Hi, we need a quadcopter with a stabilised camera for our surveillance, mapping and inspection crews. We'll run about 80 a year ourselves and repair them ourselves, so crews must be able to change a leg, an arm or the camera unit with ordinary hand tools. Changing batteries in the field should need no tools and leave no small parts to drop in the grass.

Ready to fly with its camera, it should weigh 8 kg and stay up for 36 minutes on an average of 990 W. Our ground equipment is set up for 43.2 V nominal aircraft. We fly near houses, so keep the rotors at or below 4,800 rpm. Some jobs add 1 kg of other equipment under the belly. That bracket takes four M4 screws on a 60 x 40 mm rectangle, and I accept a shorter flight with it. With the propellers off, the aircraft has to go into a van bay 1,000 mm square and 550 mm high, standing on its legs. It takes off from a 1.5 m square pad, and the turning propellers must stay inside that.

The camera should turn round without end, and look from 20 degrees above the horizon to straight down. The picture should stay level when the aircraft leans 30 degrees sideways. Keep the camera at least 70 mm off flat ground. Expect level landings at up to 0.8 m/s, with the extra load on, plus showers and air up to 40 °C. Our ground station uses 900 MHz for data, 2.4 GHz for control and 5.8 GHz for video, so the aircraft needs all three.

**Design reasoning**

**What 36 minutes and 0.8 m/s ask for**

I expect 8.9 kg with camera and batteries, 0.9 kg over the target, and size everything for that.

- Hover: 87 N on four 559 mm propellers (0.98 m² of disc) takes 526 W ideally. At 0.55 overall (rotor 0.65, motor and controller 0.85), plus 30 W of electronics, that is about 990 W.
- Energy: 990 W for 0.6 h is 594 Wh. Two packs of 21.6 V and 15 Ah in series give 43.2 V and 648 Wh.
- Landing: each leg gives about 11 N/mm at the foot. At 9.9 kg and 0.8 m/s a foot sees 24 + 135 = about 160 N.

**Fitting the bay and the pad**

| Choice | Taken | Alternative | Why it loses |
|---|---|---|---|
| Propeller | 22 inch | 18 inch | about 1,200 W, 30 minutes |
| | | 28 inch | fits the pad, but leaves 31 mm between tips and reaches the side of the nose |
| Arm direction | 30° off the cross axis, from the body's ends | diagonal, towards the centre | the same clamps reach 140 mm from the centre line instead of 80, and widen the body |
| Arm root | clamped | folding | the bay takes the arms as they stand; hinges add play and mass |
| Frame | aluminium | carbon laminate | perhaps 0.5 kg lighter, but needs inserts for threads, and can hide crash damage; aluminium shows a bend |

The motors stand on a 742 mm square. The batteries lie between the front and rear arm roots, at the centre of gravity.

**A frame with a battery-sized hole**

Two 1.5 mm plates lie 40 mm apart. The upper one is cut out 157 x 161 mm for the packs and would twist easily there. Two side walls and two cross walls, 6 mm thick, close the plates to a box. Each leg block has a horn up to the upper plate, so both plates take the legs' moments.

The arms are 30 mm tubes with 1 mm wall. Full thrust of 44 N at 350 mm gives less than 30 MPa, and perhaps 80 at the edge of the dowel hole, so vibration sets the size. With 0.6 kg at the end, the tube alone bends at about 45 Hz; the rotors hover at 56 Hz. A 35 mm tube of the same wall would sit at 57 Hz. Dowels set each tube's angle to frame and pod.

The struts are 10 mm tubes with 2 mm wall. 160 N at 303 mm, splayed 33°, gives 26.4 N·m at the block: 310 MPa, against about 500 at yield. A 1 mm wall makes softer legs, but still about 390 MPa, which leaves less for a skid that drags or lands first.

**Torque, axis by axis**

All axes are direct drive.

| Axis | Needs | Motor, rated / peak |
|---|---|---|
| Rotor | 0.57 N·m in hover, 0.63 with 1 kg more, 1.13 at 4,800 rpm | 0.7 / 1.2 N·m |
| Pan | 12 N·mm, if the 0.47 kg head is 5 mm off balance at 30° lean | 100 / 200 N·mm |
| Tilt | 0.3 N·mm (0.17 kg, 0.2 mm off balance) | 50 / 100 N·mm |
| Roll | 0.1 N·mm (0.07 kg, 0.2 mm off balance) | 50 / 100 N·mm |

The drag of the gimbal's leads comes on top, and must be measured. Each rotor runs in two 688 bearings. A circlip and shim pass its thrust to the lower one's inner ring, and a shoulder in the base holds the outer ring.

**A camera that hangs soft and turns without end**

Four silicone balls carry the gimbal. If it hangs at 15 Hz, as estimated, about 8% of the 56 Hz rotor shake passes. Pan has a 24-way slip ring. The tilt motor sits in a barrel beside the camera ball, with an idler bearing opposite. Roll is inside the ball, so the outside stays plain. Stops lie 8° beyond the tilt and roll ranges and protect the leads.

**Making 80 a year**

Only the skid pads need a mould.

| Pieces | Material | Process and what it asks |
|---|---|---|
| Lower, upper and upper damper plates | 6061-T6 | laser; soft enough for clinch nuts and standoffs |
| Motor plates, pod floors, lower damper plate, controller tray | 7075-T6 | laser; flat parts, plain holes |
| Walls | 6061-T6 | laser; edges milled and tapped |
| Hatch latches | 6061-T6 | laser; pivot drilled |
| Arms, struts, skids | 7075-T6 tube | sawn; arms and struts drilled in jigs |
| Clamps, leg blocks, yoke, tilt frame | 6061-T6 | milled |
| Motor bases and bells, pan hub, tilt housing | 6061-T6 | turned; fits bored on one axis |
| Motor shafts | 420 stainless | turned, hardened, ground |
| Shell, pod covers, tees, battery tray, ball | PA12 | nylon powder printing; no draft |
| Camera cradle | 5052-H32 | laser and bend |
| Seals; skid pads | foam | laser; moulded |

Bought parts include propellers, stators with magnet rings, speed controllers, packs, gimbal motors, slip ring, camera, radios and flight controller.

**Power and signals**

Full thrust takes about 65 A. The packs give 105 A and the fuse between them is 100 A. Each arm carries a power pair and a signal pair inside its tube to a controller limited to 20 A. The compass stands on a mast at the nose, away from the power board at the tail. The 900 MHz antenna hangs outboard of the front left pod (seen from ahead), the 5.8 GHz one under the belly, and the 2.4 GHz pair on the rear struts.

**Building and mending it**

Saddles, leg blocks, walls and radios go on the lower plate. Finished arms drop onto their dowels, then the upper plate closes the box. Electronics, legs, belly, gimbal and cowls follow.

A battery change is two latches, two straps, two power plugs and two small data plugs. The gimbal leaves as one unit through a 120 mm belly opening, after two covers, four screws under the packs and three plugs.

**Check against the brief**

| Target | Verdict |
|---|---|
| 80 a year | met; one mould |
| 8 kg | missed: about 8.9 kg. A carbon frame would still leave about 0.4 kg to find; can you accept 8.9 kg? |
| 36 min at 990 W | to be tested; leaves 8% of the charge. About 31 min with 1 kg more |
| 43.2 V | met |
| 4,800 rpm | met with the speed controllers set to that limit; gives twice the weight in thrust, 1.8 times with the load |
| 1 kg on 60 x 40 | met, if the load stays clear of the turning camera just ahead of it; moves the balance 8 mm aft |
| Van bay | met: 895 x 855 x 497 mm, antenna holder included |
| 1.5 m pad | met: 1,301 mm |
| Landing at 0.8 m/s | to be tested; struts calculated at 310 MPa |
| Camera directions | met with the aircraft level: endless, 30° up, 90° down |
| Level at 30° lean | missed in some directions when the camera looks more than about 39° below the horizon, as roll and pan axes begin to line up; from the horizon down to there, 40° of roll is enough. Missed also above the horizon on the low side: 20° up then takes 50° of tilt, and the model has 30°. Roll must sit between pan and tilt, where 30° is enough at any tilt; its motor then stands outside the ball, which is no longer plain, and yoke, ball and tilt travel (50° up to 120° down) have to be laid out anew |
| 70 mm off the ground | met: about 103 mm standing at the worst tilt, where the window's rim is lowest; a landing at 0.8 m/s bends the legs by 14 mm and stretches the gimbal's silicone balls, which dips it to about 83 mm for a moment. That leaves 13 mm for balls softer than estimated; with struts 30 mm shorter it would dip to about 60 mm |
| Tool-free batteries | met: latches and their pins stay screwed to belly and hatch, so no small part comes off |
| Hand-tool repair | met, but slowly: for an arm the upper plate must come off, for a leg the gimbal and belly |
| Showers, 40 °C | to be tested; the shell sheds rain but is not sealed |
| Three radio bands | met |

Other weak spots: struts, skids, the video antenna and any extra load stand in some views; the blocked angles must be worked out before release, for your crews to judge. Tees are bonded to skid and struts, so a bent strut means changing that whole side. In a steep descent the rotors may slow into the arms' own frequency, so the flight controller must still be set to cap the sinking speed at 1 m/s. Against 74 m/s at three quarters of the blade, that adds at most 0.8° to the 5° or so at which the blades meet the air: 16% more lift, so the rotors slow from 56 to about 52 Hz, above the arms' 45. Flight tests must confirm the cap, in gusts too, and descents take longer: a minute from 60 m.

The model that follows still has the roll axis inside the tilt axis. That holds up the release, as do the blocked angles until they are worked out and the cap on sinking speed until it is flown; the weight waits for your answer.

design.py (build123d, millimetres) builds the pieces and their assembly, and ends with product, the parts list, where each made piece names the folder of its shop programs. Its other words: bodies: what moves as one, the first standing still; joins: how the copies of a body hold; joints: a tree, each at 0 in the pose drawn; after: joints that move first; holds_by: the pair that keeps a setting, or hand, or load; stops: copies that meet at the end of a range; cables: drawn only; order: each copy with the way it comes from, and how far; show: about six seconds of the product at work; comes_out: pulls right out; yearly: how many are made in a year; spec: the ratings, loads, sizes and flows of such a product; drives: what moves each axis; tools: tool points with their payload; balances: it walks, flies, swims or balances. Part 1 of 4:

FILE: design.py
"""Surveillance quadcopter with a three-axis ball camera. The nose points to -y."""

import functools
import math
from bisect import bisect
from itertools import accumulate

from build123d import *


# ---- Layout. Heights of frame, shell and pods count from the arm plane.
ARM_Z = 328
MOTOR_XY = 371
ARM_SWEEP = 30  # between an arm and the cross axis
CLEAR = {2: 2.4, 2.2: 2.6, 2.5: 2.9, 2.9: 3.4, 3: 3.4, 4: 4.5, 5: 5.5}  # clearance holes
PILOT = {2.2: 1.7, 2.9: 2.3}  # for tapping screws in nylon
CLINCH_HOLE, STANDOFF_L, TALL_STANDOFF_L = 4.2, 6, 16  # M3 clinch nuts and standoffs

# ---- Arms and clamps. Stations count inward from the motor's axis.
ARM_D, ARM_WALL = 30, 1
ARM_END, ARM_L = 17, 380
POD_STATIONS, ROOT_STATIONS = (22, 50), (354, 390)
DOWEL_D, DOWEL_L, DOWEL_SLIP = 3, 6, 3.03  # clock each tube to the frame, and each pod to its tube
UPPER_DOWELS, LOWER_DOWELS = (POD_STATIONS[1], *ROOT_STATIONS), ROOT_STATIONS[1:]
CLAMP_W, CLAMP_T, CLAMP_H, CLAMP_GAP, CLAMP_SCREWS, CLAMP_R = 47, 8, 20, 1, 39, 1.5
PLUG_D, PLUG_L, PLUG_WALL, PLUG_BORE = 27.7, 48, 1.2, 12

# ---- Centre frame
PLATE_T = 1.5
DECK = CLAMP_H + PLATE_T
PLATE_EDGE = [(97, 50, 60), (91, 100, 80), (87.5, 144, 30), (80, 177, 12), (56, 221, 8), (18, 221, 4), (10, 211, 4)]  # one quarter: x, y, radius
SPACER_D = 6
WALL_T, WALL_CHORD, WALL_POST, WALL_HOLE = 6, 3.5, 7, 11  # four walls close the plates to a box that is stiff in twist
SIDE_X, SIDE_END, CROSS_Y, CROSS_END = 83, 140, 85, 76  # the walls' middle planes, and their last screws
LANE_X, LANE_Y = 89, 104  # the leads run outside the side walls, and pass them here
PLUG_WINDOW = (53.5, 119)
WELL_W, WELL_L = 157, 161
PACK_W, PACK_L, PACK_H, PACK_X = 71, 155, 71, 40
TRAY_FLOOR, TRAY_WALL, TRAY_H, TRAY_PLAY = 3.5, 1.2, 43, 0.7
TRAY_SCREWS = [(0, -75), (0, 75)]
STRAP_Y, STRAP_W, STRAP_T = 36, 20, 1.2
PAYLOAD_AT, PAYLOAD_SCREWS, POST_D, POST_L = (0, 80), (60, 40), 7, 65  # four M4 threads under the belly
VOLTS = 43.2  # two packs of six cells in series
HUB_W, HUB_L, HUB_Y, HUB_HOLES = 110, 76, 121, (74, 64)
BOARD_T = 1.6
ARM_SOCKET_AT, ARM_SOCKET_Y, ARM_SOCKET_PITCH, ARM_PLUG_END = (48, 10), -4, 7.2, 28  # XT60, under the hub; mated, over the solder cups
PACK_SOCKET_AT, PACK_SOCKET_PITCH, PACK_PIN_HOLE, PACK_PLUG_END = (20.5, -30), 11, 6.2, 32  # XT90, on the hub
PLUG_GRIP = 0.04
FUSE_SIZE = (12.5, 10, 6.8)  # surface-mount; on the hub it joins the two sockets' inner poles
CONTROLLER_Y, CONTROLLER_SIZE, CONTROLLER_HOLES, CONTROLLER_DAMPERS = -124, (45, 70, 15), 30.5, (32, 22)
VIDEO_RADIO = ((34, -113), (60, 46, 14), (50, 36))  # place, size, screws
DATA_RADIO = ((-34, -113), (57, 33, 12), (47, 23))
RECEIVER = ((0, 112), (42, 26, 10), (32, 16))
DAMPER_H, DAMPER_HOLE = 16, 8

# ---- Shell. Rows: y, half width, height from the arm plane, fullness.
CANOPY = [(-240, 78, 90, 3), (-180, 85, 96, 3), (-150, 91, 100, 2.9), (-100, 100, 102, 2.6), (-50, 107, 100, 2.3), (0, 108, 95, 2.15),
          (50, 107, 89, 2.2), (100, 100, 79, 2.4), (150, 91, 66, 2.9), (180, 85, 58, 3.2), (240, 78, 50, 3.2)]
HULL = [(0, 108, 85, 3.2), (50, 107, 85, 3.4), (100, 100, 84, 4), (150, 91, 82, 5), (180, 85, 77, 4.6), (240, 78, 66, 4)]  # alike fore and aft
SHELL_TIP = 35
SHELL_WALL = 1.3
SEAM_Y, SEAM_GAP, LAP = 115, 0.5, 7
LAP_GAP = {1: 1.4, -1: 0.6}  # under the hatch, under the belly
LIP_GAP, LIP_H = 0.7, 4  # along the belly's rims, inside the hatch
SEAL_W, SEAL_SQUEEZE, SEAL_BED, SEAL_FROM = 4, 0.75, 0.15, 8
COLLAR_D, COLLAR_FROM, COLLAR_TO = 35, 322, 347
COLLAR_BORE, TAPE_T, TAPE_W = 32, 1.5, 5  # foam tape round each arm, squeezed by a third
BELLY_SCREW, CHIN_SCREW, COWL_SCREW, TIP_SCREW_Y = (90.5, 62), (69, 121), (72, 103), 228
WELL_D, WELL_BORE, WELL_FLOOR = 9.4, 6.8, 2
OPENING_D, OPENING_SCREWS, OPENING_SEAT = 120, 109, -78  # the wired gimbal goes in and out here as one unit
LATCH_X, LATCH_Z, LATCH_PAD, LATCH_T, LATCH_SPRING = 109, -7, 9, 5, 0.5  # a cam hook at each side
LATCH_PIN_D, LATCH_REACH, LATCH_NOSE, LATCH_BACK, LATCH_TAB, LATCH_TURN, LATCH_STOP = 5, 17, 13, 9, 26, 60, 10  # its nose draws the hatch down 3
LATCH_SEAT, LATCH_BORE, LATCH_PAST = LATCH_X - LATCH_SPRING, LATCH_PIN_D + 0.1, 3
PANEL_Y, PANEL_Z, PANEL_T, BUTTON_X, LAMP_X = 168, 64, 2, 11, -12

# ---- Mast and puck
MAST_Y, MAST_SEAT, MAST_D, MAST_WALL, MAST_L = -192, 89, 20, 1, 53
FOOT_D, FOOT_T, FOOT_SPIGOT, FOOT_BORE, FOOT_CIRCLE, FOOT_PAD = 36, 4, 14, 14, 28, 2.5
RIB_T, RIB_DEPTH = 2, 14  # under the mast
PUCK_D, PUCK_H, PUCK_R, PUCK_WALL, PUCK_FLOOR = 84, 23, 15, 1.5, 2
PUCK_SCREWS, PUCK_POST, GNSS_W = 40, 3.5, 48
KEY_W, KEY_L, PEG_D = 3, 9, 2.5  # turn the compass to the nose

# ---- Pods
POD_D, MOTOR_PLATE_T, POD_FLOOR_T = 100, 3, 1
COVER_R, COVER_SHIFT, COVER_WALL, COVER_BOTTOM = 43, 6, 1.3, -31
COVER_BOSS_R, COVER_BOSS_ANGLES = 38.5, (40, 115, -115, -40)
ESC_X, ESC_SIZE, ESC_SCREWS, ESC_PAD_T = 13, (34, 58, 13), (0, 48), 0.5
BRACKET_Z, BRACKET_SCREWS, BRACKET_REACH, BRACKET_D, BRACKET_TOP, BRACKET_BOTTOM = 3, 26, 110, 16, 11, -84
BRACKET_FLANGE = 4.5
WHIP_D, WHIP_L = 8, 121
VIDEO_WHIP_AT, VIDEO_WHIP_LEAN, VIDEO_WHIP_D, VIDEO_WHIP_L = (66, -100, -82), 11, 12, 150
SMA_D, SMA_HOLE, SMA_PANEL, SMA_L, SMA_HEX, SMA_HEX_T = 6.35, 6.5, 2, 11, 8, 2  # SMA bulkhead, 1/4-36

# ---- Rotor motors. Heights count from the motor plate
MOTOR_CIRCLE, SHAFT_D, BEARING_D, BEARING_W, BEARING_PRESS = 32, 8, 16, 5, 0.01
BEARING_SEAT = BEARING_D - BEARING_PRESS  # light, to keep the balls' play; a shoulder and retaining compound hold the ring when hot
SHIM_D, SHIM_T = 10, 0.5  # keeps the circlip's lugs off the shield and the outer ring
BASE_FOOT_D, BASE_D, BASE_DISH, BASE_BOSS, BASE_TUBE_D, BASE_H = 40, 76, (4, 5.5), 7.5, 22, 29
BEARING_Z = (2.5, 24.5)
BASE_VENT_D, BASE_VENT_R, BASE_VENTS, BASE_SHOULDER_D = 14, 28.5, 8, 14
STATOR_D, STATOR_Z, STATOR_H, STATOR_TEETH, MAGNETS = 68, 14.5, 10, 24, 28
RING_D, RING_Z, RING_H = 75.2, 13, 13
BACK_IRON, MAGNET_W, AIR_GAP = 1.8, 6, 0.4
BELL_D, BELL_RIM, BELL_SHOULDER, BELL_CONE, BELL_SEAT, BELL_SEAT_D = 78, 8, 33, 39, 41, 28
BELL_CEILING, BELL_HUB_D, BELL_POCKETS = 30, 24, ((66, 32.5), (48, 34.5))
BELL_VENT_D, BELL_VENT_R, BELL_VENTS = 15, 25, 6
SHAFT_GROOVE_D, SHAFT_GROOVE_W, SHAFT_PRESS = 7.6, 0.9, 0.025
JOURNAL_D = SHAFT_D - 0.01  # the inner rings slide, so that the wave washer preloads them
PROP_SPIGOT, PROP_SCREWS, PROP_HUB_H, PROP_WASHER_T = 10, 18, 8, 2
PROP_R, PROP_PITCH = 279.5, 168  # 22 x 6.6 inch
BLADE = [(9, 19, 0.36, 0), (24, 23, 0.27, 11), (45, 34, 0.16, 20), (70, 45, 0.11, 20), (100, 49, 0.09, None), (140, 46, 0.08, None),
         (185, 39, 0.075, None), (230, 30, 0.07, None), (262, 21, 0.07, None), (PROP_R - 0.5, 8, 0.11, None)]  # radius, chord, thickness, angle at the root

# ---- Landing gear. Heights count from the floor.
SKID_X, SKID_L, LEG_D, LEG_WALL = 218, 504, 10, 1
PAD_D, PAD_L, PAD_END, PAD_TOE, PAD_HEEL = 28, 96, 262, 11, 6
SKID_Z = PAD_D / 2
STRUT_Y, STRUT_SPLAY, STRUT_FROM, STRUT_L = 146, 33, 6, 327  # long enough to keep the camera 70 off the ground in a landing
STRUT_WALL, STRUT_GRIP, STRUT_PIN, STRUT_PLAY, PIN_HOLE = 2, 30, 14, 0.05, 3.2
BLOCK_T, BLOCK_BEAM, BLOCK_SCREWS = 16, 10, (-24, 24)
HORN_W, HORN_R, HORN_HOLE = 14, 5.5, 13  # each block reaches up to the upper plate, so that both plates take the legs' moments
TEE_D, TEE_W, TEE_H, TEE_WEB, TEE_PIN, TEE_BORE = 15, 32, 32, 6, 13, LEG_D + 0.3
SLEEVE_D, SLEEVE_BORE, SLEEVE_L, SLEEVE_FROM = 15, LEG_D + 0.4, 64, 138
AERIAL_D, AERIAL_OUT, AERIAL_RIB = 1.1, 31, 5  # each tip stands a quarter wave ahead of its strut
AERIAL = [(-LEG_D / 2 - 0.7, SLEEVE_L - 4, 0), (-AERIAL_OUT, SLEEVE_L - 24, 4), (-AERIAL_OUT, 6, 0)]

# ---- Gimbal. Heights count from the floor; x and y from the pan axis.
PAN_Y, TILT_Z, BALL_X = -20, 145, -35
TILT_RANGE, ROLL_RANGE, OVER_TRAVEL = (-30, 90), (-40, 40), 8  # the controller's ranges; the stops lie beyond them
MOUNT_SQUARE, MOUNT_SPACER, MOUNT_DAMPER_R = 60, 35, 40
GIMBAL_BOARD, GIMBAL_BOARD_HOLES, GIMBAL_BOARD_BORE = (84, 50), (76, 42), 7
PAN_MOTOR = dict(d=46, h=22, bore=13, base_circle=30, bell_circle=30)
SMALL_MOTOR = dict(d=30, h=22, bore=5, base_circle=16, bell_circle=19)
SLIP_RING_D, SLIP_RING_L, SLIP_RING_CIRCLE, SLIP_RING_FLANGE, SLIP_RING_LIFT = 12.5, 33, 18, 3, 15
STUD_RELIEF = 3  # a slot under the standoffs' studs, so that they seat on their shoulders
RING_SEAT_D, RING_SEAT_T = 38, 3  # gives the slip ring's screws their thread
GROMMET_AT, GROMMET_HOLE = (8, 29), 7  # for the pan motor's lead
UPPER_MOUNT_Z = ARM_Z - DECK - MOUNT_SPACER - PLATE_T
LOWER_MOUNT_Z = UPPER_MOUNT_Z - DAMPER_H - PLATE_T
PAN_FACE_Z = LOWER_MOUNT_Z - PAN_MOTOR["h"]
RING_SEAT_Z = LOWER_MOUNT_Z + PLATE_T + RING_SEAT_T
SLIP_RING_Z = RING_SEAT_Z + SLIP_RING_LIFT
PAN_HUB_D, PAN_HUB_T, PAN_NECK_D, PAN_SPIGOT_D, PAN_SPIGOT_L, PAN_BORE, PAN_BORE_L = 40, 3, 18, 13, 10, 6, 19
PAN_REGISTER = 4.5  # in the motor's bore
YOKE_TOP, YOKE_T, YOKE_FOOT = 225, 18, 168
YOKE_SCREW_Z, YOKE_FOOT_SCREWS = YOKE_TOP - 5, [(29, -4.5), (29, 4.5)]
YOKE_DOWELS, YOKE_DOWEL_D, YOKE_DOWEL_L, YOKE_DOWEL_OUT = [(-3, 0), (29, 0)], 2, 6, 2  # line the idler up with the tilt motor
YOKE_DOWEL_SLIP, YOKE_DOWEL_HOLE = 2.02, 6
GROOVE_W, GROOVE_DEPTH = 4, 11
IDLER_OUT, IDLER_IN, IDLER_SEAT, CAP_BORE = -75, -63, -64, 13
IDLER_D, IDLER_BEARING_D, IDLER_W = 8, 12, 3.5  # bearing MR128
IDLER_TIP_D, IDLER_BORE, IDLER_SLEEVE, IDLER_SHOULDER_D = 7, 5.8, 5.2, 11
IDLER_FLOAT = 0.1  # the bearing finds the motor's axis in its seat before the retaining compound sets
BOND = 0.03  # play for retaining compound; the hollow pin would not bear a press fit
BARREL_D, BARREL_FROM, BARREL_TO, BARREL_FLAT, BARREL_FLAT_TO = 40, -8, 62, 17.8, 33.5
BARREL_BORES, BULKHEAD, BARREL_STEP = (31, 8, 24, 36), (11, 14), 35.5
STATOR_SEAT, STATOR_SEAT_L, ROTOR_DOWEL_L = SMALL_MOTOR["d"] + 0.03, 3.5, 8  # centre the tilt motor in the barrel, and the tilt frame on the motor
BARREL_CABLE_X, BARREL_CABLE_D, BARREL_CAP_SCREW_X, BARREL_CAP_T, TRACKER_SCREWS = 21, 7, 58, 2, 16
SKIRT_PLAY, SKIRT_BORE, SKIRT_PILOT = 0.1, 31.5, 1.8  # of the barrel's cap; the close fit passes the tracker's heat on
BALL_R, BALL_WALL, BALL_SIDES = 37, 1.5, (-27, 26)
BEZEL_D, BEZEL_BACK, WINDOW_D, WINDOW_Y, WINDOW_T = 32, -32, 26, -35, 1.5
BALL_SCREW_Z, BALL_MOUNT_X, BALL_MOUNT_T, TONGUE_L = 30, 12.5, 2.5, 2
LUG_R, LUG_D, LUG_H = 18, 5, 3.5  # tilt stops on the ball, which meet the yoke
CHEEKS, CHEEK_IN, CHEEK_FRONT, WEB, TILT_FRAME_H = (-25, 24), 21, -11, (22.5, 25.5), 22  # the web stands where the ball balances
DRIVER_HOLE = 4.5
CRADLE_T, CRADLE_W, CRADLE_L, CRADLE_SLOT, CRADLE_BORE = 1, 20, 18, 3, 8
EAR_W, EAR_L = 12, 25  # roll stop on the cradle, which meets the tilt frame's cheeks at 48 degrees
CAMERA_W, CAMERA_BODY, CAMERA_LENS, CAMERA_SCREW = 25, (3.5, 21.5), 33.5, 13  # from the cradle's back
LEAD_LOOP = 16  # the camera's leads bow out, one up and one down, and so follow the roll to its stops

UP = (Align.CENTER, Align.CENTER, Align.MIN)
CUT = Mode.SUBTRACT
ALONG_X, ALONG_Y = Plane.YZ, Plane.ZX  # points on them are (y, z) and (z, x)
sin, cos, tan = (lambda a, f=f: f(math.radians(a)) for f in (math.sin, math.cos, math.tan))


# ---------------------------------------------------------------- Features
def corners(x, y, about=(0, 0)):
    return list(dict.fromkeys((about[0] + i * x, about[1] + j * y) for i, j in ((1, -1), (1, 1), (-1, 1), (-1, -1))))


def circle_of(d, count=4, start=45):
    return [(d / 2 * cos(start + 360 * k / count), d / 2 * sin(start + 360 * k / count)) for k in range(count)]


def boss(points, d, a, b, plane=Plane.XY, mode=Mode.ADD):
    with Locations(*[plane.location * Pos(x, y, min(a, b)) for x, y in points]):
        Cylinder(d / 2, abs(b - a), align=UP, mode=mode)


def bore(points, d, a, b, plane=Plane.XY):
    boss(points, d, a, b, plane, CUT)


def block(x0, x1, y0, y1, z0, z1, mode=Mode.ADD):
    with Locations(((x0 + x1) / 2, (y0 + y1) / 2, (z0 + z1) / 2)):
        Box(abs(x1 - x0), abs(y1 - y0), abs(z1 - z0), mode=mode)


def jack_pocket(plane):
    """Keeps an antenna jack from turning; the plane is the panel's inner face."""
    with BuildSketch(plane) as sketch:
        RegularPolygon(SMA_HEX / 2 + 0.2, 6, major_radius=False)
    extrude(sketch.sketch, amount=SMA_HEX_T, mode=CUT)


def holes(points, d):
    with Locations(*points):
        Circle(d / 2, mode=CUT)


def windows(points, w, h, r=5):
    with Locations(*points):
        RectangleRounded(w, h, r, mode=CUT)


def bend_at(before, corner, after, radius):
    """Start, middle and end of the arc that rounds a corner."""
    u, v = (before - corner).normalized(), (after - corner).normalized()
    half = u.get_angle(v) / 2
    return corner + u * (radius / tan(half)), corner + (u + v).normalized() * (radius / sin(half) - radius), corner + v * (radius / tan(half))


def rounded_line(points, closed=True):
    """Lines through (x, y, corner radius)."""
    at = [Vector(p[0], p[1]) for p in points]
    turns = [bend_at(at[k - 1], at[k], at[(k + 1) % len(at)], p[2]) if p[2] else (at[k],) for k, p in enumerate(points)]
    edges = []
    for k, turn in enumerate(turns):
        if len(turn) == 3:
            edges.append(Edge.make_three_point_arc(*turn))
        if closed or k + 1 < len(turns):
            edges.append(Edge.make_line(turn[-1], turns[(k + 1) % len(turns)][0]))
    return Wire(edges)


def rounded_polygon(points):
    return Face(rounded_line(points))


def widened(path, width):
    """A band along lines through (x, y, corner radius)."""
    return Face(rounded_line(path, closed=False).offset_2d(width / 2))


def half_section(profile):
    """The sketch of a turned piece, from (diameter, z)."""
    with BuildSketch(Plane.XZ) as sketch:
        Polygon(*[(d / 2, z) for d, z in profile], align=None)
    return sketch.sketch


# ---------------------------------------------------------------- Places
FRAME = Pos(0, 0, ARM_Z)
SIDES = [(1, -1), (1, 1), (-1, 1), (-1, -1)]  # front right, rear right, rear left, front left
HEADINGS = [-ARM_SWEEP, ARM_SWEEP, 180 - ARM_SWEEP, 180 + ARM_SWEEP]
ARMS = [Pos(i * MOTOR_XY, j * MOTOR_XY) * Rot(0, 0, a) for (i, j), a in zip(SIDES, HEADINGS)]  # on the arm plane, x outward
PODS = [FRAME * arm for arm in ARMS]
MOTORS = [pod * Pos(0, 0, CLAMP_H + MOTOR_PLATE_T) for pod in PODS]
ENDS = [Rot(0, 0, 180), Rot(0, 0, 0)]  # front, rear
LEGS = [Pos(i * SKID_X, j * STRUT_Y, SKID_Z) * Rot(0, -i * STRUT_SPLAY, 0) for i, j in SIDES]  # on the skid's axis, z up the strut
GIMBAL = Pos(0, PAN_Y, 0)
BALL = GIMBAL * Pos(BALL_X, 0, TILT_Z)
VIDEO_WHIP = Pos(*VIDEO_WHIP_AT) * Rot(0, 180 - VIDEO_WHIP_LEAN, 0)  # z out of the belly
FLIP = Rot(180, 0, 0)


def on_arms(points):
    return [tuple((arm * Pos(x, y)).position)[:2] for arm in ARMS for x, y in points]


def clamp_screws(stations):
    return [(-s, v * CLAMP_SCREWS / 2) for s in stations for v in (-1, 1)]


def unit_screws(unit):
    place, _, (a, b) = unit
    return corners(a / 2, b / 2, place)[::2]


def wall_screws(side, reach, *beyond):
    """Along a wall's upper (1) or lower (-1) edge: at the joints of its lattice, and at its posts."""
    right = [reach / 2] * (side < 0) + [reach, *beyond]
    return [-u for u in right[::-1]] + [0] * (side > 0) + right


ROOT_SCREWS = on_arms(clamp_screws(ROOT_STATIONS))
SIDE_SCREWS, CROSS_SCREWS = ({side: wall_screws(side, *posts) for side in (-1, 1)} for posts in ((CROSS_Y, SIDE_END), (CROSS_END,)))
WALL_SCREWS = {side: [(i * SIDE_X, u) for i in (1, -1) for u in SIDE_SCREWS[side]] + [(u, j * CROSS_Y) for j in (-1, 1) for u in CROSS_SCREWS[side]] for side in (-1, 1)}
HORNS = corners(0, STRUT_Y)
POSTS = corners(PAYLOAD_SCREWS[0] / 2, PAYLOAD_SCREWS[1] / 2, PAYLOAD_AT)
OPENING_LUGS = [(x, PAN_Y + y) for x, y in circle_of(OPENING_SCREWS)]
BLOCK_HOLES = [(x, j * STRUT_Y) for j in (-1, 1) for x in BLOCK_SCREWS]
HUB_SCREWS = corners(HUB_HOLES[0] / 2, HUB_HOLES[1] / 2, (0, HUB_Y))
MOUNT_SCREWS = corners(MOUNT_SQUARE / 2, MOUNT_SQUARE / 2, (0, PAN_Y))
MOUNT_DAMPERS = circle_of(2 * MOUNT_DAMPER_R, start=0)
GIMBAL_BOARD_SCREWS = corners(GIMBAL_BOARD_HOLES[0] / 2, GIMBAL_BOARD_HOLES[1] / 2)
HUB_PACK_SOCKETS, HUB_ARM_SOCKETS = corners(PACK_SOCKET_AT[0], 0, (0, PACK_SOCKET_AT[1])), corners(*ARM_SOCKET_AT, (0, ARM_SOCKET_Y))  # on the hub
COVER_BOSSES = [(COVER_SHIFT + COVER_BOSS_R * cos(a), COVER_BOSS_R * sin(a)) for a in COVER_BOSS_ANGLES]
ESC_HOLES = corners(0, ESC_SCREWS[1] / 2, (ESC_X, 0))


# ---------------------------------------------------------------- Shell: smooth bodies through rows
def half_outline(y, half, high, power, count=400):
    """Points across the shell at y, from one rim over the crown to the other."""
    turns = [k * 180 / count for k in range(count + 1)]
    return [Vector(half * math.copysign(abs(cos(t)) ** (2 / power), cos(t)), y, high * abs(sin(t)) ** (2 / power) if 0 < t < 180 else 0) for t in turns]


def evenly(fine, count):
    run = [0, *accumulate((b - a).length for a, b in zip(fine, fine[1:]))]
    spots = [(bisect(run, s := run[-1] * k / count) - 1, s) for k in range(1, count)]
    return [fine[0], *(fine[i] + (fine[i + 1] - fine[i]) * ((s - run[i]) / (run[i + 1] - run[i])) for i, s in spots), fine[-1]], run[-1] / count


def cross_section(row, side, past):
    y, half, high, power = row
    points, step = evenly(half_outline(y, half, side * (high + past), power), 14)
    points = [p - Vector(0, 0, side * past) for p in points]
    crown = Edge.make_spline(points, [Vector(0, 0, side * step), Vector(0, 0, -side * step)], parameters=list(range(15)), scale=False)
    return Wire([crown, Edge.make_line(points[-1], points[0])])


def smooth(rows, count=44):
    """Rows at even steps, on curves that pass through the given ones and never overshoot them."""
    steps = [math.hypot(b[0] - a[0], max(abs(b[1] - a[1]), abs(b[2] - a[2]))) for a, b in zip(rows, rows[1:])]
    rates = [[(v - u) / h for u, v in zip(a, b)] for a, b, h in zip(rows, rows[1:], steps)]
    slopes = [rates[0], *([2 * p * q / (p + q) if p * q > 0 else 0 for p, q in zip(a, b)] for a, b in zip(rates, rates[1:])), rates[-1]]
    out = []
    for i in range(count):
        s, k = i * sum(steps) / (count - 1), 0
        while k < len(steps) - 1 and s > steps[k]:
            s, k = s - steps[k], k + 1
        t, h = s / steps[k], steps[k]
        out.append([(1 + 2 * t) * (1 - t) ** 2 * a + t * (1 - t) ** 2 * h * p + t * t * (3 - 2 * t) * b + t * t * (t - 1) * h * q
                    for a, b, p, q in zip(rows[k], rows[k + 1], slopes[k], slopes[k + 1])])
    return out


@functools.cache
def shell_rows(side, inset):
    rows = CANOPY if side > 0 else [(-y, *rest) for y, *rest in HULL[:0:-1]] + HULL
    rows = [(y, half - inset, high - inset, power) for y, half, high, power in rows]

    def dome(row, way):
        y, half, high, power = row
        return [(y + way * (SHELL_TIP - (SHELL_TIP - inset) * math.sqrt(1 - f * f)), half * f, high * f, power)
                for f in (0.12, 0.2, 0.3, 0.4, 0.5, 0.6, 0.7, 0.8, 0.87, 0.93, 0.97, 0.99, 1)]

    return smooth(dome(rows[0], 1) + rows[1:-1] + dome(rows[-1], -1)[::-1])


def shell_row(side, inset, y):
    rows = shell_rows(side, inset)
    k = bisect([r[0] for r in rows], y)
    return [a + (b - a) * (y - rows[k - 1][0]) / (rows[k][0] - rows[k - 1][0]) for a, b in zip(rows[k - 1], rows[k])]


@functools.cache
def shell_body(side, inset=0.0):
    """Canopy (1) or hull (-1), smaller by inset. An inner body reaches a little past the arm plane."""
    return Solid.make_loft([cross_section(row, side, 0.2 * inset) for row in shell_rows(side, inset)])


def shell_slice(side, inset, y0, y1):
    return shell_body(side, inset) & Solid.make_box(300, abs(y1 - y0), 300, Plane((-150, min(y0, y1), -150)))


def inside_shell(side, features, inset=SHELL_WALL / 2):
    """Bosses and ribs, trimmed so that they end within the wall."""
    return [piece for solid in features.solids() for piece in (solid & shell_body(side, inset)).solids()]


def screw_wells(points, top):
    with BuildPart() as wells:
        boss(points, WELL_D, -90, top)
    return inside_shell(-1, wells.part)


def strip_between(a, b):
    with BuildSketch() as strip:
        with BuildLine():
            Spline(*a)
            Spline(*b)
            Line(a[0], b[0])
            Line(a[-1], b[-1])
        make_face()
    return strip.sketch


def belly_strips(outer, inner):
    """Along both rims of the belly, between two insets."""
    stations = [k * (SEAM_Y - LAP - 1) / 5 for k in range(-5, 6)]
    right = strip_between(*([(shell_row(-1, 0, y)[1] - inset, y) for y in stations] for inset in (outer, inner)))
    return right + right.mirror(Plane.YZ)


def chin_strip(outer, inner):
    """Round the rim of the rear chin, between two insets."""
    def rim(inset):
        right = [(half, y) for y, half, *_ in [shell_row(-1, inset, SEAM_Y + 3), *(row for row in shell_rows(-1, inset) if row[0] > SEAM_Y + 8)]]
        return right + [(-x, y) for x, y in right[::-1]]

    return strip_between(rim(outer), rim(inner))


def rain_lip(strip):
    """Rises behind the seam on the arm plane, and turns rain back out of it."""
    for outer, top in ((SHELL_WALL / 2, -SEAM_GAP / 2), (SHELL_WALL + LIP_GAP, LIP_H)):
        extrude(Pos(0, 0, -3) * strip(outer, 2 * SHELL_WALL + LIP_GAP), amount=3 + top, dir=(0, 0, 1))


def shell_end(side, end):
    """A cowl or chin: the wall with its arm collars, and the lap that runs under hatch or belly."""
    seam, gap = SEAM_Y + SEAM_GAP / 2, LAP_GAP[side]
    arms = [Plane(arm * Rot(0, -90, 0)) for arm, (_, j) in zip(ARMS, SIDES) if j == end]
    with BuildPart() as shell:
        add(shell_slice(side, 0, end * seam, end * 250))
        for arm in arms:
            with BuildSketch(arm.offset(COLLAR_FROM)):
                Circle(COLLAR_D / 2)
                with Locations((side * (COLLAR_D / 2 + 0.2), 0)):
                    Rectangle(COLLAR_D, COLLAR_D, mode=Mode.INTERSECT)
            extrude(amount=COLLAR_TO - COLLAR_FROM)
        add(shell_slice(side, SHELL_WALL + gap, end * (SEAM_Y - LAP), end * (seam + 1)))
        add(shell_slice(side, SHELL_WALL, end * (seam + 2), end * 250), mode=CUT)
        add(shell_slice(side, 2 * SHELL_WALL + gap, end * (SEAM_Y - LAP - 1), end * (seam + 3)), mode=CUT)
        block(-150, 150, -260, 260, side * SEAM_GAP / 2, -side * 20, CUT)
        if side < 0:
            rain_lip(chin_strip)
        for arm in arms:
            bore([(0, 0)], COLLAR_BORE, COLLAR_FROM - 1, COLLAR_TO + 15, arm)
    return shell.part


def cowl(end):
    lugs = corners(COWL_SCREW[0], 0, (0, end * COWL_SCREW[1]))
    tip = [(0, end * TIP_SCREW_Y)]
    with BuildPart() as feet:
        for x, y in lugs:
            block(x - math.copysign(5, x), math.copysign(105, x), end * (SEAM_Y - LAP + 0.5), end * (SEAM_Y + 1), DECK, DECK + 3)
    with BuildPart() as post:
        boss(tip, WELL_D, SEAM_GAP / 2, 90)
    with BuildPart() as cover:
        add(shell_end(1, end))
        add(inside_shell(1, feet.part, 1.5 * SHELL_WALL + LAP_GAP[1]))
        for x, y in lugs:
            block(x - 5, x + 5, y, end * SEAM_Y, DECK, DECK + 3)
        boss(lugs, 10, DECK, DECK + 3)
        bore(lugs, CLEAR[3], DECK, DECK + 3)
        add(inside_shell(1, post.part))
        bore(tip, 4, 0, 8)  # heat-set insert M3
    return cover.part


def make_nose_cowl():
    mast, low, high, top = [(0, MAST_Y)], MAST_SEAT - RIB_DEPTH, MAST_SEAT + 15, MAST_SEAT + FOOT_T + MAST_L
    with BuildPart() as seat:
        with BuildSketch(ALONG_X):
            Polygon((-TIP_SCREW_Y, low), (MAST_Y + 12, low), (MAST_Y + 64, high), (-TIP_SCREW_Y, high), align=None)
        extrude(amount=RIB_T / 2, both=True)
        block(-80, 80, MAST_Y - RIB_T / 2, MAST_Y + RIB_T / 2, low, high)
        boss(mast, FOOT_BORE + 1, low, high)
        boss(mast, FOOT_D + 4, MAST_SEAT - FOOT_PAD, high)
    with BuildPart() as nose:
        add(cowl(-1))
        add(inside_shell(1, seat.part))
        bore(mast, FOOT_D + 0.6, MAST_SEAT, MAST_SEAT + 20)
        boss(mast, FOOT_BORE - 0.4, MAST_SEAT, top)  # centres the foot, lines the mast for the cable, and takes the puck's key
        bore(mast, FOOT_BORE - 2.8, low, top)
        block(-KEY_W / 2 - 0.2, KEY_W / 2 + 0.2, MAST_Y - FOOT_BORE, MAST_Y, top - KEY_L - 1, top, CUT)
        bore([(x, MAST_Y + y) for x, y in circle_of(FOOT_CIRCLE)], CLEAR[3], MAST_SEAT - 5, MAST_SEAT)
    return nose.part


def make_tail_cowl():
    with BuildPart() as tail:
        add(cowl(1))
        with BuildSketch(Plane.XY.offset(PANEL_Z)):  # seat of arming button and status lamp
            with Locations((0, PANEL_Y)):
                SlotOverall(48, 23)
        extrude(amount=-8)
        with BuildSketch(Plane.XY.offset(PANEL_Z - PANEL_T)):
            with Locations((0, PANEL_Y)):
                SlotOverall(45, 20)
        extrude(amount=-10, mode=CUT)
        bore([(BUTTON_X, PANEL_Y)], 12.2, PANEL_Z - 5, PANEL_Z + 5)
        bore([(LAMP_X, PANEL_Y)], 8.2, PANEL_Z - 5, PANEL_Z + 5)
    return tail.part


def make_chin():
    plate, tip = corners(CHIN_SCREW[0], 0, (0, CHIN_SCREW[1])), [(0, TIP_SCREW_Y)]
    with BuildPart() as chin:
        add(shell_end(-1, 1))
        for points, top in ((plate, -DECK), (tip, SEAM_GAP / 2)):
            add(screw_wells(points, top))
            bore(points, WELL_BORE, -100, top - WELL_FLOOR)
            bore(points, CLEAR[3], top - WELL_FLOOR, top + 1)
        for leg in LEGS[1:3]:
            bore([(0, 0)], LEG_D + 3.5, STRUT_MOUTH - 48, STRUT_MOUTH - 5, Plane(Pos(0, 0, -ARM_Z) * leg))
    return chin.part


def latch_stop():
    """Where the peg stands that the back of an open latch meets."""
    u = -LATCH_BACK - LATCH_PIN_D / 2
    return u * cos(LATCH_TURN) - LATCH_STOP * sin(LATCH_TURN), LATCH_Z + u * sin(LATCH_TURN) + LATCH_STOP * cos(LATCH_TURN)


def make_belly():
    seam, screws, pan = SEAM_Y - SEAM_GAP / 2, corners(*BELLY_SCREW), [(0, PAN_Y)]
    with BuildPart() as lugs:  # for the gimbal's covers
        with BuildSketch(Plane.XY.offset(-90)):
            with Locations(*pan), PolarLocations(OPENING_SCREWS / 2 + 6, 4, 45):
                SlotCenterToCenter(12, 9)
        extrude(amount=90 + OPENING_SEAT + 6.5)
    with BuildPart() as belly:
        add(shell_slice(-1, 0, -seam, seam))
        add(shell_body(-1, SHELL_WALL), mode=CUT)
        for way in (-1, 1):
            block(way * LATCH_X, way * (LATCH_X - LATCH_PAD), -8, 8, LATCH_Z - 8, 0)
        block(-150, 150, -130, 130, -SEAM_GAP / 2, 5, CUT)
        rain_lip(belly_strips)
        bore([(0, LATCH_Z)], 5, -LATCH_X, LATCH_X, ALONG_X)  # heat-set inserts M4
        for end in ENDS:
            bore([(0, LATCH_Z)], 7, LATCH_SEAT, LATCH_X, Plane(end * ALONG_X.location))
            boss([latch_stop()], LATCH_PIN_D, LATCH_X - 2, LATCH_X + LATCH_T - 1, Plane(end * ALONG_X.location))
        add(screw_wells(screws, -DECK))
        bore(screws, WELL_BORE, -100, -DECK - WELL_FLOOR)
        bore(screws, CLEAR[3], -DECK - WELL_FLOOR, -DECK)
        add(inside_shell(-1, lugs.part))
        bore(pan, OPENING_D, -100, OPENING_SEAT)
        bore(OPENING_LUGS, 4, OPENING_SEAT, OPENING_SEAT + 7)  # heat-set inserts M3
        bore(POSTS, POST_D + 0.8, -100, -70)
        boss([(0, 0)], 16, -13, 0, Plane(VIDEO_WHIP))  # seat of the video antenna
        bore([(0, 0)], 12, -20, -SMA_PANEL - SMA_HEX_T, Plane(VIDEO_WHIP))
        jack_pocket(Plane(VIDEO_WHIP * Pos(0, 0, -SMA_PANEL) * FLIP))
        bore([(0, 0)], SMA_HOLE, -5, 1, Plane(VIDEO_WHIP))
    return belly.part


def make_gimbal_cover():
    """The right half of the belly's skin round the pan motor; turned about, it is the left one."""
    screws, pan = [(x, y) for x, y in OPENING_LUGS if x > 0], [(0, PAN_Y)]
    with BuildPart() as cover:
        add(shell_slice(-1, 0, PAN_Y - OPENING_D / 2, PAN_Y + OPENING_D / 2))
        add(shell_body(-1, SHELL_WALL), mode=CUT)
        block(-150, SEAM_GAP / 2, -150, 150, -100, 5, CUT)
        boss(pan, OPENING_D - 2 * SEAM_GAP, -100, OPENING_SEAT, mode=Mode.INTERSECT)
        add(screw_wells(screws, OPENING_SEAT))
        bore(screws, WELL_BORE, -100, OPENING_SEAT - WELL_FLOOR)
        bore(screws, CLEAR[3], OPENING_SEAT - WELL_FLOOR, OPENING_SEAT)
        bore(pan, PAN_MOTOR["d"] + 10, -100, OPENING_SEAT)  # vents and drains; narrower than the damper plate, which it catches if the dampers let go
    return cover.part


def make_hatch():
    seam, pin = SEAM_Y - SEAM_GAP / 2, [(0, LATCH_Z + LATCH_REACH)]
    with BuildPart() as hatch:
        add(shell_slice(1, 0, -seam, seam))
        add(shell_body(1, SHELL_WALL), mode=CUT)
        block(-150, 150, -130, 130, SEAM_GAP / 2, -5, CUT)
        for way in (-1, 1):
            boss(pin, 10, way * (LATCH_X - LATCH_PAD), way * LATCH_SEAT, ALONG_X)
        bore(pin, 5, -LATCH_X, LATCH_X, ALONG_X)  # heat-set inserts M4
    return hatch.part


def make_hatch_latch():
    """Shut, its nose is LATCH_PAST degrees past dead centre, so that the seals' push holds it against the pin."""
    r, slope = LATCH_PIN_D / 2, tan(LATCH_PAST)
    nose = LATCH_REACH + r / cos(LATCH_PAST)
    with BuildPart() as latch:
        with BuildSketch():
            add(rounded_polygon([(-4.5, -LATCH_TAB, 3.5), (4.5, -LATCH_TAB, 3.5), (8, 2, 8), (-r, 11, 4), (-r, nose + r * slope, 1), (LATCH_NOSE, nose - LATCH_NOSE * slope, 1.5),
                                 (LATCH_NOSE, nose + 4, 2), (-LATCH_BACK, nose + 7, 7), (-LATCH_BACK, 0, 12)]))
            holes([(0, 0)], LATCH_BORE)
        extrude(amount=LATCH_T)
    return latch.part


def hatch_seal(end):
    """A foam arch on a cowl's lap, pressed by the hatch."""
    y = end * (SEAM_Y - LAP / 2)

    def arch(inset):
        return [(p.X, p.Z) for p in evenly([p for p in half_outline(*shell_row(1, inset, y)) if p.Z > SEAL_FROM], 20)[0]]

    outer, inner = arch(SHELL_WALL - SEAL_SQUEEZE), arch(SHELL_WALL + LAP_GAP[1] + SEAL_BED)
    with BuildPart() as seal:
        with BuildSketch():
            with BuildLine():
                for points in (outer, inner):
                    for k in range(0, len(points) - 1, 2):
                        ThreePointArc(*points[k:k + 3])
                Line(outer[0], inner[0])
                Line(outer[-1], inner[-1])
            make_face()
        extrude(amount=SEAL_W, dir=(0, 0, 1))
    return seal.part


def make_front_seal():
    return hatch_seal(-1)


def make_rear_seal():
    return hatch_seal(1)


# ---------------------------------------------------------------- Centre frame
def plate_outline():
    right = [(x, -y, r) for x, y, r in PLATE_EDGE[::-1]] + PLATE_EDGE
    with BuildSketch() as outline:
        add(rounded_polygon(right + [(-x, y, r) for x, y, r in right[::-1]]))
        holes(ROOT_SCREWS, CLEAR[4])
        for end in ENDS:
            add(end * rounded_polygon([(0, 166, 4), (26, 207, 4), (0, 203, 20), (-26, 207, 4)]), mode=CUT)
    return outline.sketch


def make_lower_plate():
    with BuildPart() as plate:
        with BuildSketch():
            add(plate_outline())
            holes(BLOCK_HOLES + POSTS, CLEAR[4])
            holes(WALL_SCREWS[-1] + MOUNT_SCREWS + TRAY_SCREWS + unit_screws(VIDEO_RADIO) + unit_screws(DATA_RADIO) + unit_screws(RECEIVER), CLEAR[3])
            holes(corners(*BELLY_SCREW) + corners(*CHIN_SCREW), CLINCH_HOLE)
            windows(HORNS, HORN_W + 2 * HORN_R + 1, BLOCK_T + 0.6, 0.8)
            windows(corners(PACK_X + PACK_W / 2 + 1, STRAP_Y), 3, STRAP_W + 3, 1.4)
            windows(corners(54, 37), 28, 58, 10)
            windows(corners(19, 0, (0, 34)), 24, 28, 8)
            windows(corners(19, 0, (0, -20)), 24, 40, 8)
            windows([VIDEO_RADIO[0], DATA_RADIO[0]], 32, 24, 8)
            windows(corners(72, 0, (0, -LANE_Y)), 12, 24)
            windows(corners(PLUG_WINDOW[0] - 3, 0, (0, PLUG_WINDOW[1] - 2)), 25, 40)  # fingers reach the arms' plugs here
        extrude(amount=PLATE_T)
    return plate.part


def make_upper_plate():
    with BuildPart() as plate:
        with BuildSketch():
            add(plate_outline())
            RectangleRounded(WELL_W, WELL_L, 2, mode=CUT)
            holes(corners(*COWL_SCREW) + HUB_SCREWS, CLINCH_HOLE)
            holes(WALL_SCREWS[1], CLEAR[3])
            holes(HORNS, CLEAR[5])
            holes(corners(*CONTROLLER_DAMPERS, (0, CONTROLLER_Y)), DAMPER_HOLE)
            windows(corners(*PLUG_WINDOW), 25, 44)
            windows(corners(0, 112), 36, 28, 12)
        extrude(amount=PLATE_T)
    return plate.part


def wall_outline(reach, end, height=CLAMP_H):
    """A lattice between two posts that stand reach from the middle."""
    z, half, post = CLAMP_H - WALL_CHORD, reach / 2, reach - WALL_POST / 2
    slope = (2 * CLAMP_H - 4) / half
    bar = (z - 14 + 3) / slope
    with BuildSketch() as wall:
        Rectangle(2 * end + 8, 2 * height)
        for middle, way in ((-half, -1), (0, 1), (half, -1)):
            add(rounded_polygon([(middle - half + bar, -way * z, 3), (middle + half - bar, -way * z, 3), (middle, way * 14, 8)]), mode=CUT)
        for way in (-1, 1):
            add(rounded_polygon([(way * (half + bar), -z, 3), (way * post, -z, 3), (way * post, slope * (post - half - bar) - z, 3)]), mode=CUT)
    return wall.sketch


def side_outline(height=CLAMP_H):
    first, last = CROSS_Y + WALL_POST / 2, SIDE_END - WALL_POST / 2
    with BuildSketch() as wall:
        add(wall_outline(CROSS_Y, SIDE_END, height))
        windows(corners(LANE_Y, 0), 2 * (LANE_Y - first), 2 * (CLAMP_H - WALL_CHORD), 12)
        windows(corners(last - 6, 0), 12, 2 * (CLAMP_H - WALL_CHORD), 5.5)
    return wall.sketch


def cross_outline(height=CLAMP_H):
    return wall_outline(CROSS_END, CROSS_END - 0.3, height)


def wall(outline, screws):
    with BuildPart() as lattice:
        extrude(outline, amount=WALL_T, dir=(0, 0, 1))
        for side, along in screws.items():
            bore([(WALL_T / 2, u) for u in along], 3, side * CLAMP_H, side * (CLAMP_H - WALL_HOLE), ALONG_Y)  # M3
    return lattice.part


def make_side_wall():
    return wall(side_outline(), SIDE_SCREWS)


def make_cross_wall():
    return wall(cross_outline(), CROSS_SCREWS)


def clamp_half(hole):
    """The tube's axis is x; the half lies above it."""
    with BuildPart() as clamp:
        with BuildSketch(ALONG_X):
            add(rounded_polygon([(-CLAMP_W / 2, CLAMP_GAP / 2, 0), (CLAMP_W / 2, CLAMP_GAP / 2, 0), (CLAMP_W / 2, CLAMP_H, CLAMP_R), (-CLAMP_W / 2, CLAMP_H, CLAMP_R)]))
            Circle(ARM_D / 2, mode=CUT)
        extrude(amount=CLAMP_T / 2, both=True)
        bore(corners(0, CLAMP_SCREWS / 2), hole, 0, CLAMP_H)
        bore([(0, 0)], DOWEL_D, 0, CLAMP_H)
    return clamp.part


def make_clamp_cap():
    return clamp_half(CLEAR[4])


def make_clamp_saddle():
    return clamp_half(4)  # M4


def make_arm_tube():
    with BuildPart() as tube:
        with BuildSketch(ALONG_X.offset(-ARM_END)):
            Circle(ARM_D / 2)
            Circle(ARM_D / 2 - ARM_WALL, mode=CUT)
        extrude(amount=-ARM_L)
        bore([(-s, 0) for s in UPPER_DOWELS], DOWEL_SLIP, 0, ARM_D)
        bore([(-s, 0) for s in LOWER_DOWELS], DOWEL_SLIP, -ARM_D, 0)
    return tube.part


def make_tube_plug():
    """Backs the tube under its clamps, and shuts it but for the leads, which are sealed in with silicone."""
    inside = PLUG_D - 2 * PLUG_WALL
    with BuildPart() as plug:
        revolve(half_section([(PLUG_BORE, -PLUG_WALL), (ARM_D - 0.4, -PLUG_WALL), (ARM_D - 0.4, 0), (PLUG_D, 0), (PLUG_D, PLUG_L - 0.4), (PLUG_D - 0.8, PLUG_L), (inside, PLUG_L), (inside, 0),
                              (PLUG_BORE, 0)]), Axis.Z)
    return plug.part


def make_battery_tray():
    inner = (2 * PACK_X + PACK_W + 2 * TRAY_PLAY, PACK_L + 2 * TRAY_PLAY)
    heads = [(x, y) for x, y in POSTS if y < PACK_L / 2]
    with BuildPart() as tray:
        with BuildSketch():
            RectangleRounded(inner[0] + 2 * TRAY_WALL, inner[1] + 2 * TRAY_WALL, 5)
        extrude(amount=TRAY_H)
        with BuildSketch(Plane.XY.offset(TRAY_FLOOR)):
            RectangleRounded(*inner, 5 - TRAY_WALL)
        extrude(amount=TRAY_H, mode=CUT)
        for plane in (ALONG_X, Plane.XZ):  # the walls stay tall at the corners, and guide the packs
            with BuildSketch(plane):
                with Locations((0, TRAY_H)):
                    RectangleRounded(118, 2 * (TRAY_H - 10), 12)
            extrude(amount=90, both=True, mode=CUT)
        with BuildSketch():
            with Locations(*corners(PACK_X, 37)):
                RectangleRounded(58, 66, 6)
            with Locations(*[(x, y + 6) for x, y in heads]):  # the floor stays between the packs and these screws
                SlotCenterToCenter(12, 14, rotation=90, mode=CUT)
        extrude(amount=TRAY_FLOOR, mode=CUT)
        bore(heads, 9, 0, TRAY_FLOOR - 1)
        rail, low, high = PACK_X - PACK_W / 2 - TRAY_PLAY, STRAP_Y - STRAP_W / 2 - 1.5, STRAP_Y + STRAP_W / 2 + 1.5
        for way in (-1, 1):
            block(-rail, rail, way * low, way * (inner[1] / 2 + TRAY_WALL), TRAY_FLOOR, 10)
            block(-rail, rail, way * low, way * high, TRAY_FLOOR, TRAY_H)  # keeps the packs apart under a strap
            block(TRAY_WALL - rail, rail - TRAY_WALL, way * (low + TRAY_WALL), way * (high - TRAY_WALL), 0, TRAY_H, CUT)
            block(TRAY_WALL - rail, rail - TRAY_WALL, way * high, way * 70, 0, 10, CUT)
            for i in (-1, 1):
                block(i * (PACK_X + PACK_W / 2 - 0.5), i * 90, way * low, way * high, 0, TRAY_H, CUT)
        bore(TRAY_SCREWS, PILOT[2.9], 0, 10)
    return tray.part


def make_controller_tray():
    x, y = CONTROLLER_DAMPERS
    with BuildPart() as tray:
        with BuildSketch():
            RectangleRounded(2 * x + 16, 2 * y + 16, 8)
            holes(corners(x, y), DAMPER_HOLE)
            holes(corners(CONTROLLER_HOLES / 2, CONTROLLER_HOLES / 2), CLEAR[3])
            windows([(0, 0)], 20, 46)
            windows(corners(27, 0), 14, 22)
        extrude(amount=PLATE_T)
    return tray.part


def circuit_board(w, l, screws, *more):
    with BuildPart() as board:
        with BuildSketch():
            RectangleRounded(w, l, 3)
            holes(screws, 3.2)
            for points, d in more:
                holes(points, d)
        extrude(amount=BOARD_T)
    return board.part


def make_power_hub():
    arm_pins = [p for at in HUB_ARM_SOCKETS for p in corners(0, ARM_SOCKET_PITCH / 2, at)]
    pack_pins = [p for at in HUB_PACK_SOCKETS for p in corners(PACK_SOCKET_PITCH / 2, 0, at)]
    return circuit_board(HUB_W, HUB_L, corners(HUB_HOLES[0] / 2, HUB_HOLES[1] / 2), (arm_pins, 4.5), (pack_pins, PACK_PIN_HOLE))


def make_gimbal_board():
    return circuit_board(*GIMBAL_BOARD, GIMBAL_BOARD_SCREWS, ([(0, 0)], GIMBAL_BOARD_BORE))


# ---------------------------------------------------------------- Pods
def make_motor_plate():
    tongue = POD_STATIONS[1] + CLAMP_T / 2 + 1
    with BuildPart() as plate:
        with BuildSketch():
            Circle(POD_D / 2)
            with Locations((-tongue / 2, 0)):
                RectangleRounded(tongue, CLAMP_W + 4, 5)
            holes(clamp_screws(POD_STATIONS) + circle_of(MOTOR_CIRCLE), CLEAR[4])
            holes(COVER_BOSSES, CLEAR[2.9])
            holes([(0, 0)], BEARING_D)
            windows([(33, 0)], 22, 30, 8)  # phase wires and cooling air
            holes(corners(0, 31, (12, 0)), 22)
            windows([(-36, 0)], 16, 32, 6)
        extrude(amount=MOTOR_PLATE_T)
    return plate.part

def make_pod_cover():
    centre, front = [(COVER_SHIFT, 0)], COVER_SHIFT + COVER_R
    screws = corners(BRACKET_SCREWS / 2, 0, (0, BRACKET_Z))
    with BuildPart() as cover:
        boss(centre, 2 * COVER_R, COVER_BOTTOM, CLAMP_H)
        block(front - 6, front, -BRACKET_SCREWS / 2 - 4, BRACKET_SCREWS / 2 + 4, BRACKET_Z - 8, BRACKET_Z + 8)  # seat of an antenna bracket
        bore(centre, 2 * (COVER_R - COVER_WALL), COVER_BOTTOM, CLAMP_H)
        boss(screws, 7, front - 12, front, ALONG_X)
        bore(screws, PILOT[2.9], front - 12, front, ALONG_X)
        bore([(0, BRACKET_Z)], 5, front - 10, front, ALONG_X)
        for a, b in ((COVER_BOTTOM, COVER_BOTTOM + 11), (CLAMP_H - 9, CLAMP_H)):
            boss(COVER_BOSSES, 7.6, a, b)
            bore(COVER_BOSSES, PILOT[2.9], a, b)
        with BuildSketch(ALONG_X.offset(-POD_STATIONS[0])):  # the arm comes in here
            with Locations((0, ARM_D)):
                SlotCenterToCenter(2 * ARM_D, ARM_D + 1, rotation=90)
        extrude(amount=-25, mode=CUT)
    return cover.part


def make_pod_floor():
    with BuildPart() as floor:
        with BuildSketch():
            Circle(POD_D / 2)
            holes(COVER_BOSSES + ESC_HOLES, CLEAR[3])
            with Locations((-19, 0)), GridLocations(7, 0, 3, 1):  # air and rain leave here
                SlotOverall(30, 3.5, rotation=90, mode=CUT)
        extrude(amount=POD_FLOOR_T)
    return floor.part


def make_antenna_bracket():
    face, holder = COVER_SHIFT + COVER_R, [(BRACKET_REACH, 0)]
    with BuildPart() as bracket:
        with BuildSketch(ALONG_X.offset(face)):
            with Locations((0, BRACKET_Z)):
                RectangleRounded(BRACKET_SCREWS + 8, BRACKET_D, 4)
        extrude(amount=BRACKET_FLANGE)
        boss([(0, BRACKET_Z)], BRACKET_D - 2, face, BRACKET_REACH, ALONG_X)
        boss(holder, BRACKET_D, BRACKET_BOTTOM, BRACKET_TOP)
        bore([(0, BRACKET_Z)], BRACKET_D - 5, face, BRACKET_REACH, ALONG_X)
        bore(holder, CAP_BORE, BRACKET_BOTTOM + SMA_PANEL + SMA_HEX_T, BRACKET_TOP)
        jack_pocket(Plane(Pos(BRACKET_REACH, 0, BRACKET_BOTTOM + SMA_PANEL)))
        bore(holder, SMA_HOLE, BRACKET_BOTTOM, BRACKET_BOTTOM + SMA_PANEL)
        bore(corners(BRACKET_SCREWS / 2, 0, (0, BRACKET_Z)), CLEAR[2.9], face, face + BRACKET_FLANGE, ALONG_X)
    return bracket.part


def make_end_cap():
    """Shuts the antenna holder, and the idler's bore in the yoke."""
    with BuildPart() as cap:
        revolve(half_section([(0, 0), (0, 1), (14.5, 1), (15.5, 0.5), (15.5, 0), (12.7, 0), (12.7, -1), (12.1, -1.4), (10.7, -1.4), (10.7, 0)]), Axis.Z)
    return cap.part


# ---------------------------------------------------------------- Rotor motors
BASE_OUTSIDE = [(BASE_FOOT_D - 1, 0), (BASE_FOOT_D, 0.5), (BASE_FOOT_D, BASE_DISH[0]), (BASE_D, BASE_DISH[0]), (BASE_D, BASE_DISH[1]), (BASE_FOOT_D, BASE_DISH[1]),
                (BASE_FOOT_D, BASE_BOSS), (BASE_TUBE_D + 2, BASE_BOSS), (BASE_TUBE_D + 2, STATOR_Z), (BASE_TUBE_D - 0.04, STATOR_Z),
                (BASE_TUBE_D - 0.04, BASE_H - 0.5), (BASE_TUBE_D - 1, BASE_H)]
BASE_INSIDE = [(BEARING_SEAT + 0.8, BASE_H), (BEARING_SEAT, BASE_H - 0.4), (BEARING_SEAT, BEARING_Z[1]), (BASE_SHOULDER_D, BEARING_Z[1]), (BASE_SHOULDER_D, BEARING_Z[0] + BEARING_W),
               (BEARING_SEAT, BEARING_Z[0] + BEARING_W), (BEARING_SEAT, 0.4), (BEARING_SEAT + 0.8, 0)]
BELL_OUTSIDE = [(BELL_D, BELL_RIM), (BELL_D, BELL_SHOULDER - 2), (BELL_D - 5, BELL_SHOULDER + 1), (BELL_SEAT_D, BELL_CONE), (BELL_SEAT_D, BELL_SEAT)]
BELL_INSIDE = [(RING_D - 3, BELL_CEILING), (RING_D - 3, RING_Z + RING_H), (RING_D + 0.05, RING_Z + RING_H), (RING_D + 0.05, BELL_RIM + 0.4), (RING_D + 0.85, BELL_RIM)]
GROOVE_TOP = BEARING_Z[0] - SHIM_T + 0.05
SHAFT = [(JOURNAL_D - 1, -0.3), (JOURNAL_D, 0.2), (JOURNAL_D, GROOVE_TOP - SHAFT_GROOVE_W), (SHAFT_GROOVE_D, GROOVE_TOP - SHAFT_GROOVE_W), (SHAFT_GROOVE_D, GROOVE_TOP),
         (JOURNAL_D, GROOVE_TOP), (JOURNAL_D, BELL_CEILING - 0.4), (SHAFT_D + SHAFT_PRESS, BELL_CEILING), (SHAFT_D + SHAFT_PRESS, BELL_SEAT),
         (PROP_SPIGOT - 0.04, BELL_SEAT), (PROP_SPIGOT - 0.04, BELL_SEAT + PROP_HUB_H - 1.5), (PROP_SPIGOT - 1, BELL_SEAT + PROP_HUB_H - 1)]
PROP_HOLES, BASE_VENT_AT, BELL_VENT_AT = circle_of(PROP_SCREWS, 2, 0), circle_of(2 * BASE_VENT_R, BASE_VENTS, 0), circle_of(2 * BELL_VENT_R, BELL_VENTS, 30)


def make_motor_base():
    with BuildPart() as base:
        revolve(half_section(BASE_OUTSIDE + BASE_INSIDE), Axis.Z)
        bore(circle_of(MOTOR_CIRCLE), 4, 0, BASE_BOSS)  # M4
        bore(BASE_VENT_AT, BASE_VENT_D, 0, BASE_BOSS)
    return base.part


def make_motor_bell():
    with BuildPart() as bell:
        revolve(half_section(BELL_OUTSIDE + [(SHAFT_D + 1, BELL_SEAT), (SHAFT_D, BELL_SEAT - 0.5), (SHAFT_D, BELL_CEILING)] + BELL_INSIDE), Axis.Z)
        for d, z in BELL_POCKETS:
            with BuildSketch(Plane.XY.offset(BELL_CEILING)):
                Circle(d / 2)
                Circle(BELL_HUB_D / 2, mode=CUT)
            extrude(amount=z - BELL_CEILING, mode=CUT)
        bore(BELL_VENT_AT, BELL_VENT_D, BELL_CEILING, BELL_SEAT)
        bore(PROP_HOLES, 3, BELL_CEILING, BELL_SEAT)  # M3
    return bell.part


def make_motor_shaft():
    with BuildPart() as shaft:
        revolve(half_section([(0, SHAFT[0][1]), *SHAFT, (0, SHAFT[-1][1])]), Axis.Z)
    return shaft.part


def make_propeller_washer():
    with BuildPart() as washer:
        with BuildSketch():
            Circle(BELL_SEAT_D / 2 - 1)
            holes(PROP_HOLES, CLEAR[3])
            holes([(0, 0)], 6)
        extrude(amount=PROP_WASHER_T)
    return washer.part


def stator_teeth():
    with BuildSketch() as teeth:
        Circle(STATOR_D / 2)
        Circle(STATOR_D / 2 - 1.4, mode=CUT)
        with PolarLocations(STATOR_D / 2, STATOR_TEETH, 180 / STATOR_TEETH):
            Rectangle(5, 1.8, mode=CUT)
        with PolarLocations(27.5, STATOR_TEETH):
            Rectangle(11.5, 2.6)
        Circle(23.5)
        Circle(BASE_TUBE_D / 2, mode=CUT)
        holes(circle_of(34.5, 8, 0), 7)
    return teeth.sketch


def make_stator_core():
    with BuildPart() as core:
        extrude(stator_teeth(), amount=STATOR_H)
    return core.part


def make_stator_winding():
    with BuildPart() as coil:
        with BuildSketch(ALONG_X.offset(24)):
            with Locations((0, STATOR_H / 2)):
                RectangleRounded(5.8, STATOR_H + 6, 2.5)
                Rectangle(2.7, STATOR_H, mode=CUT)
        extrude(amount=8)
    with BuildPart() as winding:
        with PolarLocations(0, STATOR_TEETH):
            add(coil.part)
        with BuildSketch(Plane.XY.offset(-2.5)):  # the leads from coil to coil
            Circle(25.5)
            Circle(22.5, mode=CUT)
        extrude(amount=1.5)
    return winding.part


def make_magnet_ring():
    with BuildPart() as ring:
        with BuildSketch():
            Circle(RING_D / 2)
            Circle(RING_D / 2 - BACK_IRON, mode=CUT)
            with PolarLocations(STATOR_D / 2 + AIR_GAP, MAGNETS):
                Rectangle(2, MAGNET_W, align=(Align.MIN, Align.CENTER))
        extrude(amount=RING_H)
    return ring.part


def blade_section(radius, chord, thick, angle):
    angle = math.degrees(math.atan(PROP_PITCH / (2 * math.pi * radius))) if angle is None else angle
    place = Plane((radius, 0, PROP_HUB_H / 2), x_dir=(0, cos(angle), sin(angle)), z_dir=(1, 0, 0))
    camber = 0.045 * min(radius / 70, 1) * (angle > 0)

    def skin(side):
        return [place.from_local_coords((chord * (0.42 - t), chord * (camber * 4 * t * (1 - t) + side * thick * 1.3 * math.sqrt(t) * (1 - t) + side * 0.008 * t)))
                for t in (0.03, 0.12, 0.3, 0.55, 0.8, 1)]

    upper, lower = skin(1), skin(-1)
    return Wire([Edge.make_spline([*upper[::-1], place.from_local_coords((chord * 0.42, 0)), *lower], parameters=list(range(13))), Edge.make_line(lower[-1], upper[-1])])


@functools.cache
def make_propeller_ccw():
    blade = Solid.make_loft([blade_section(*row) for row in BLADE], ruled=True)
    with BuildPart() as propeller:
        Cylinder(BELL_SEAT_D / 2, PROP_HUB_H, align=UP)
        with PolarLocations(0, 2):
            add(blade)
        bore([(0, 0)], PROP_SPIGOT, -1, PROP_HUB_H + 1)
        bore(PROP_HOLES, 3.2, -1, PROP_HUB_H + 1)
    return propeller.part


def make_propeller_cw():
    return mirror(make_propeller_ccw(), Plane.XZ)


# ---------------------------------------------------------------- Landing gear
STRUT_TOP = STRUT_FROM + STRUT_L
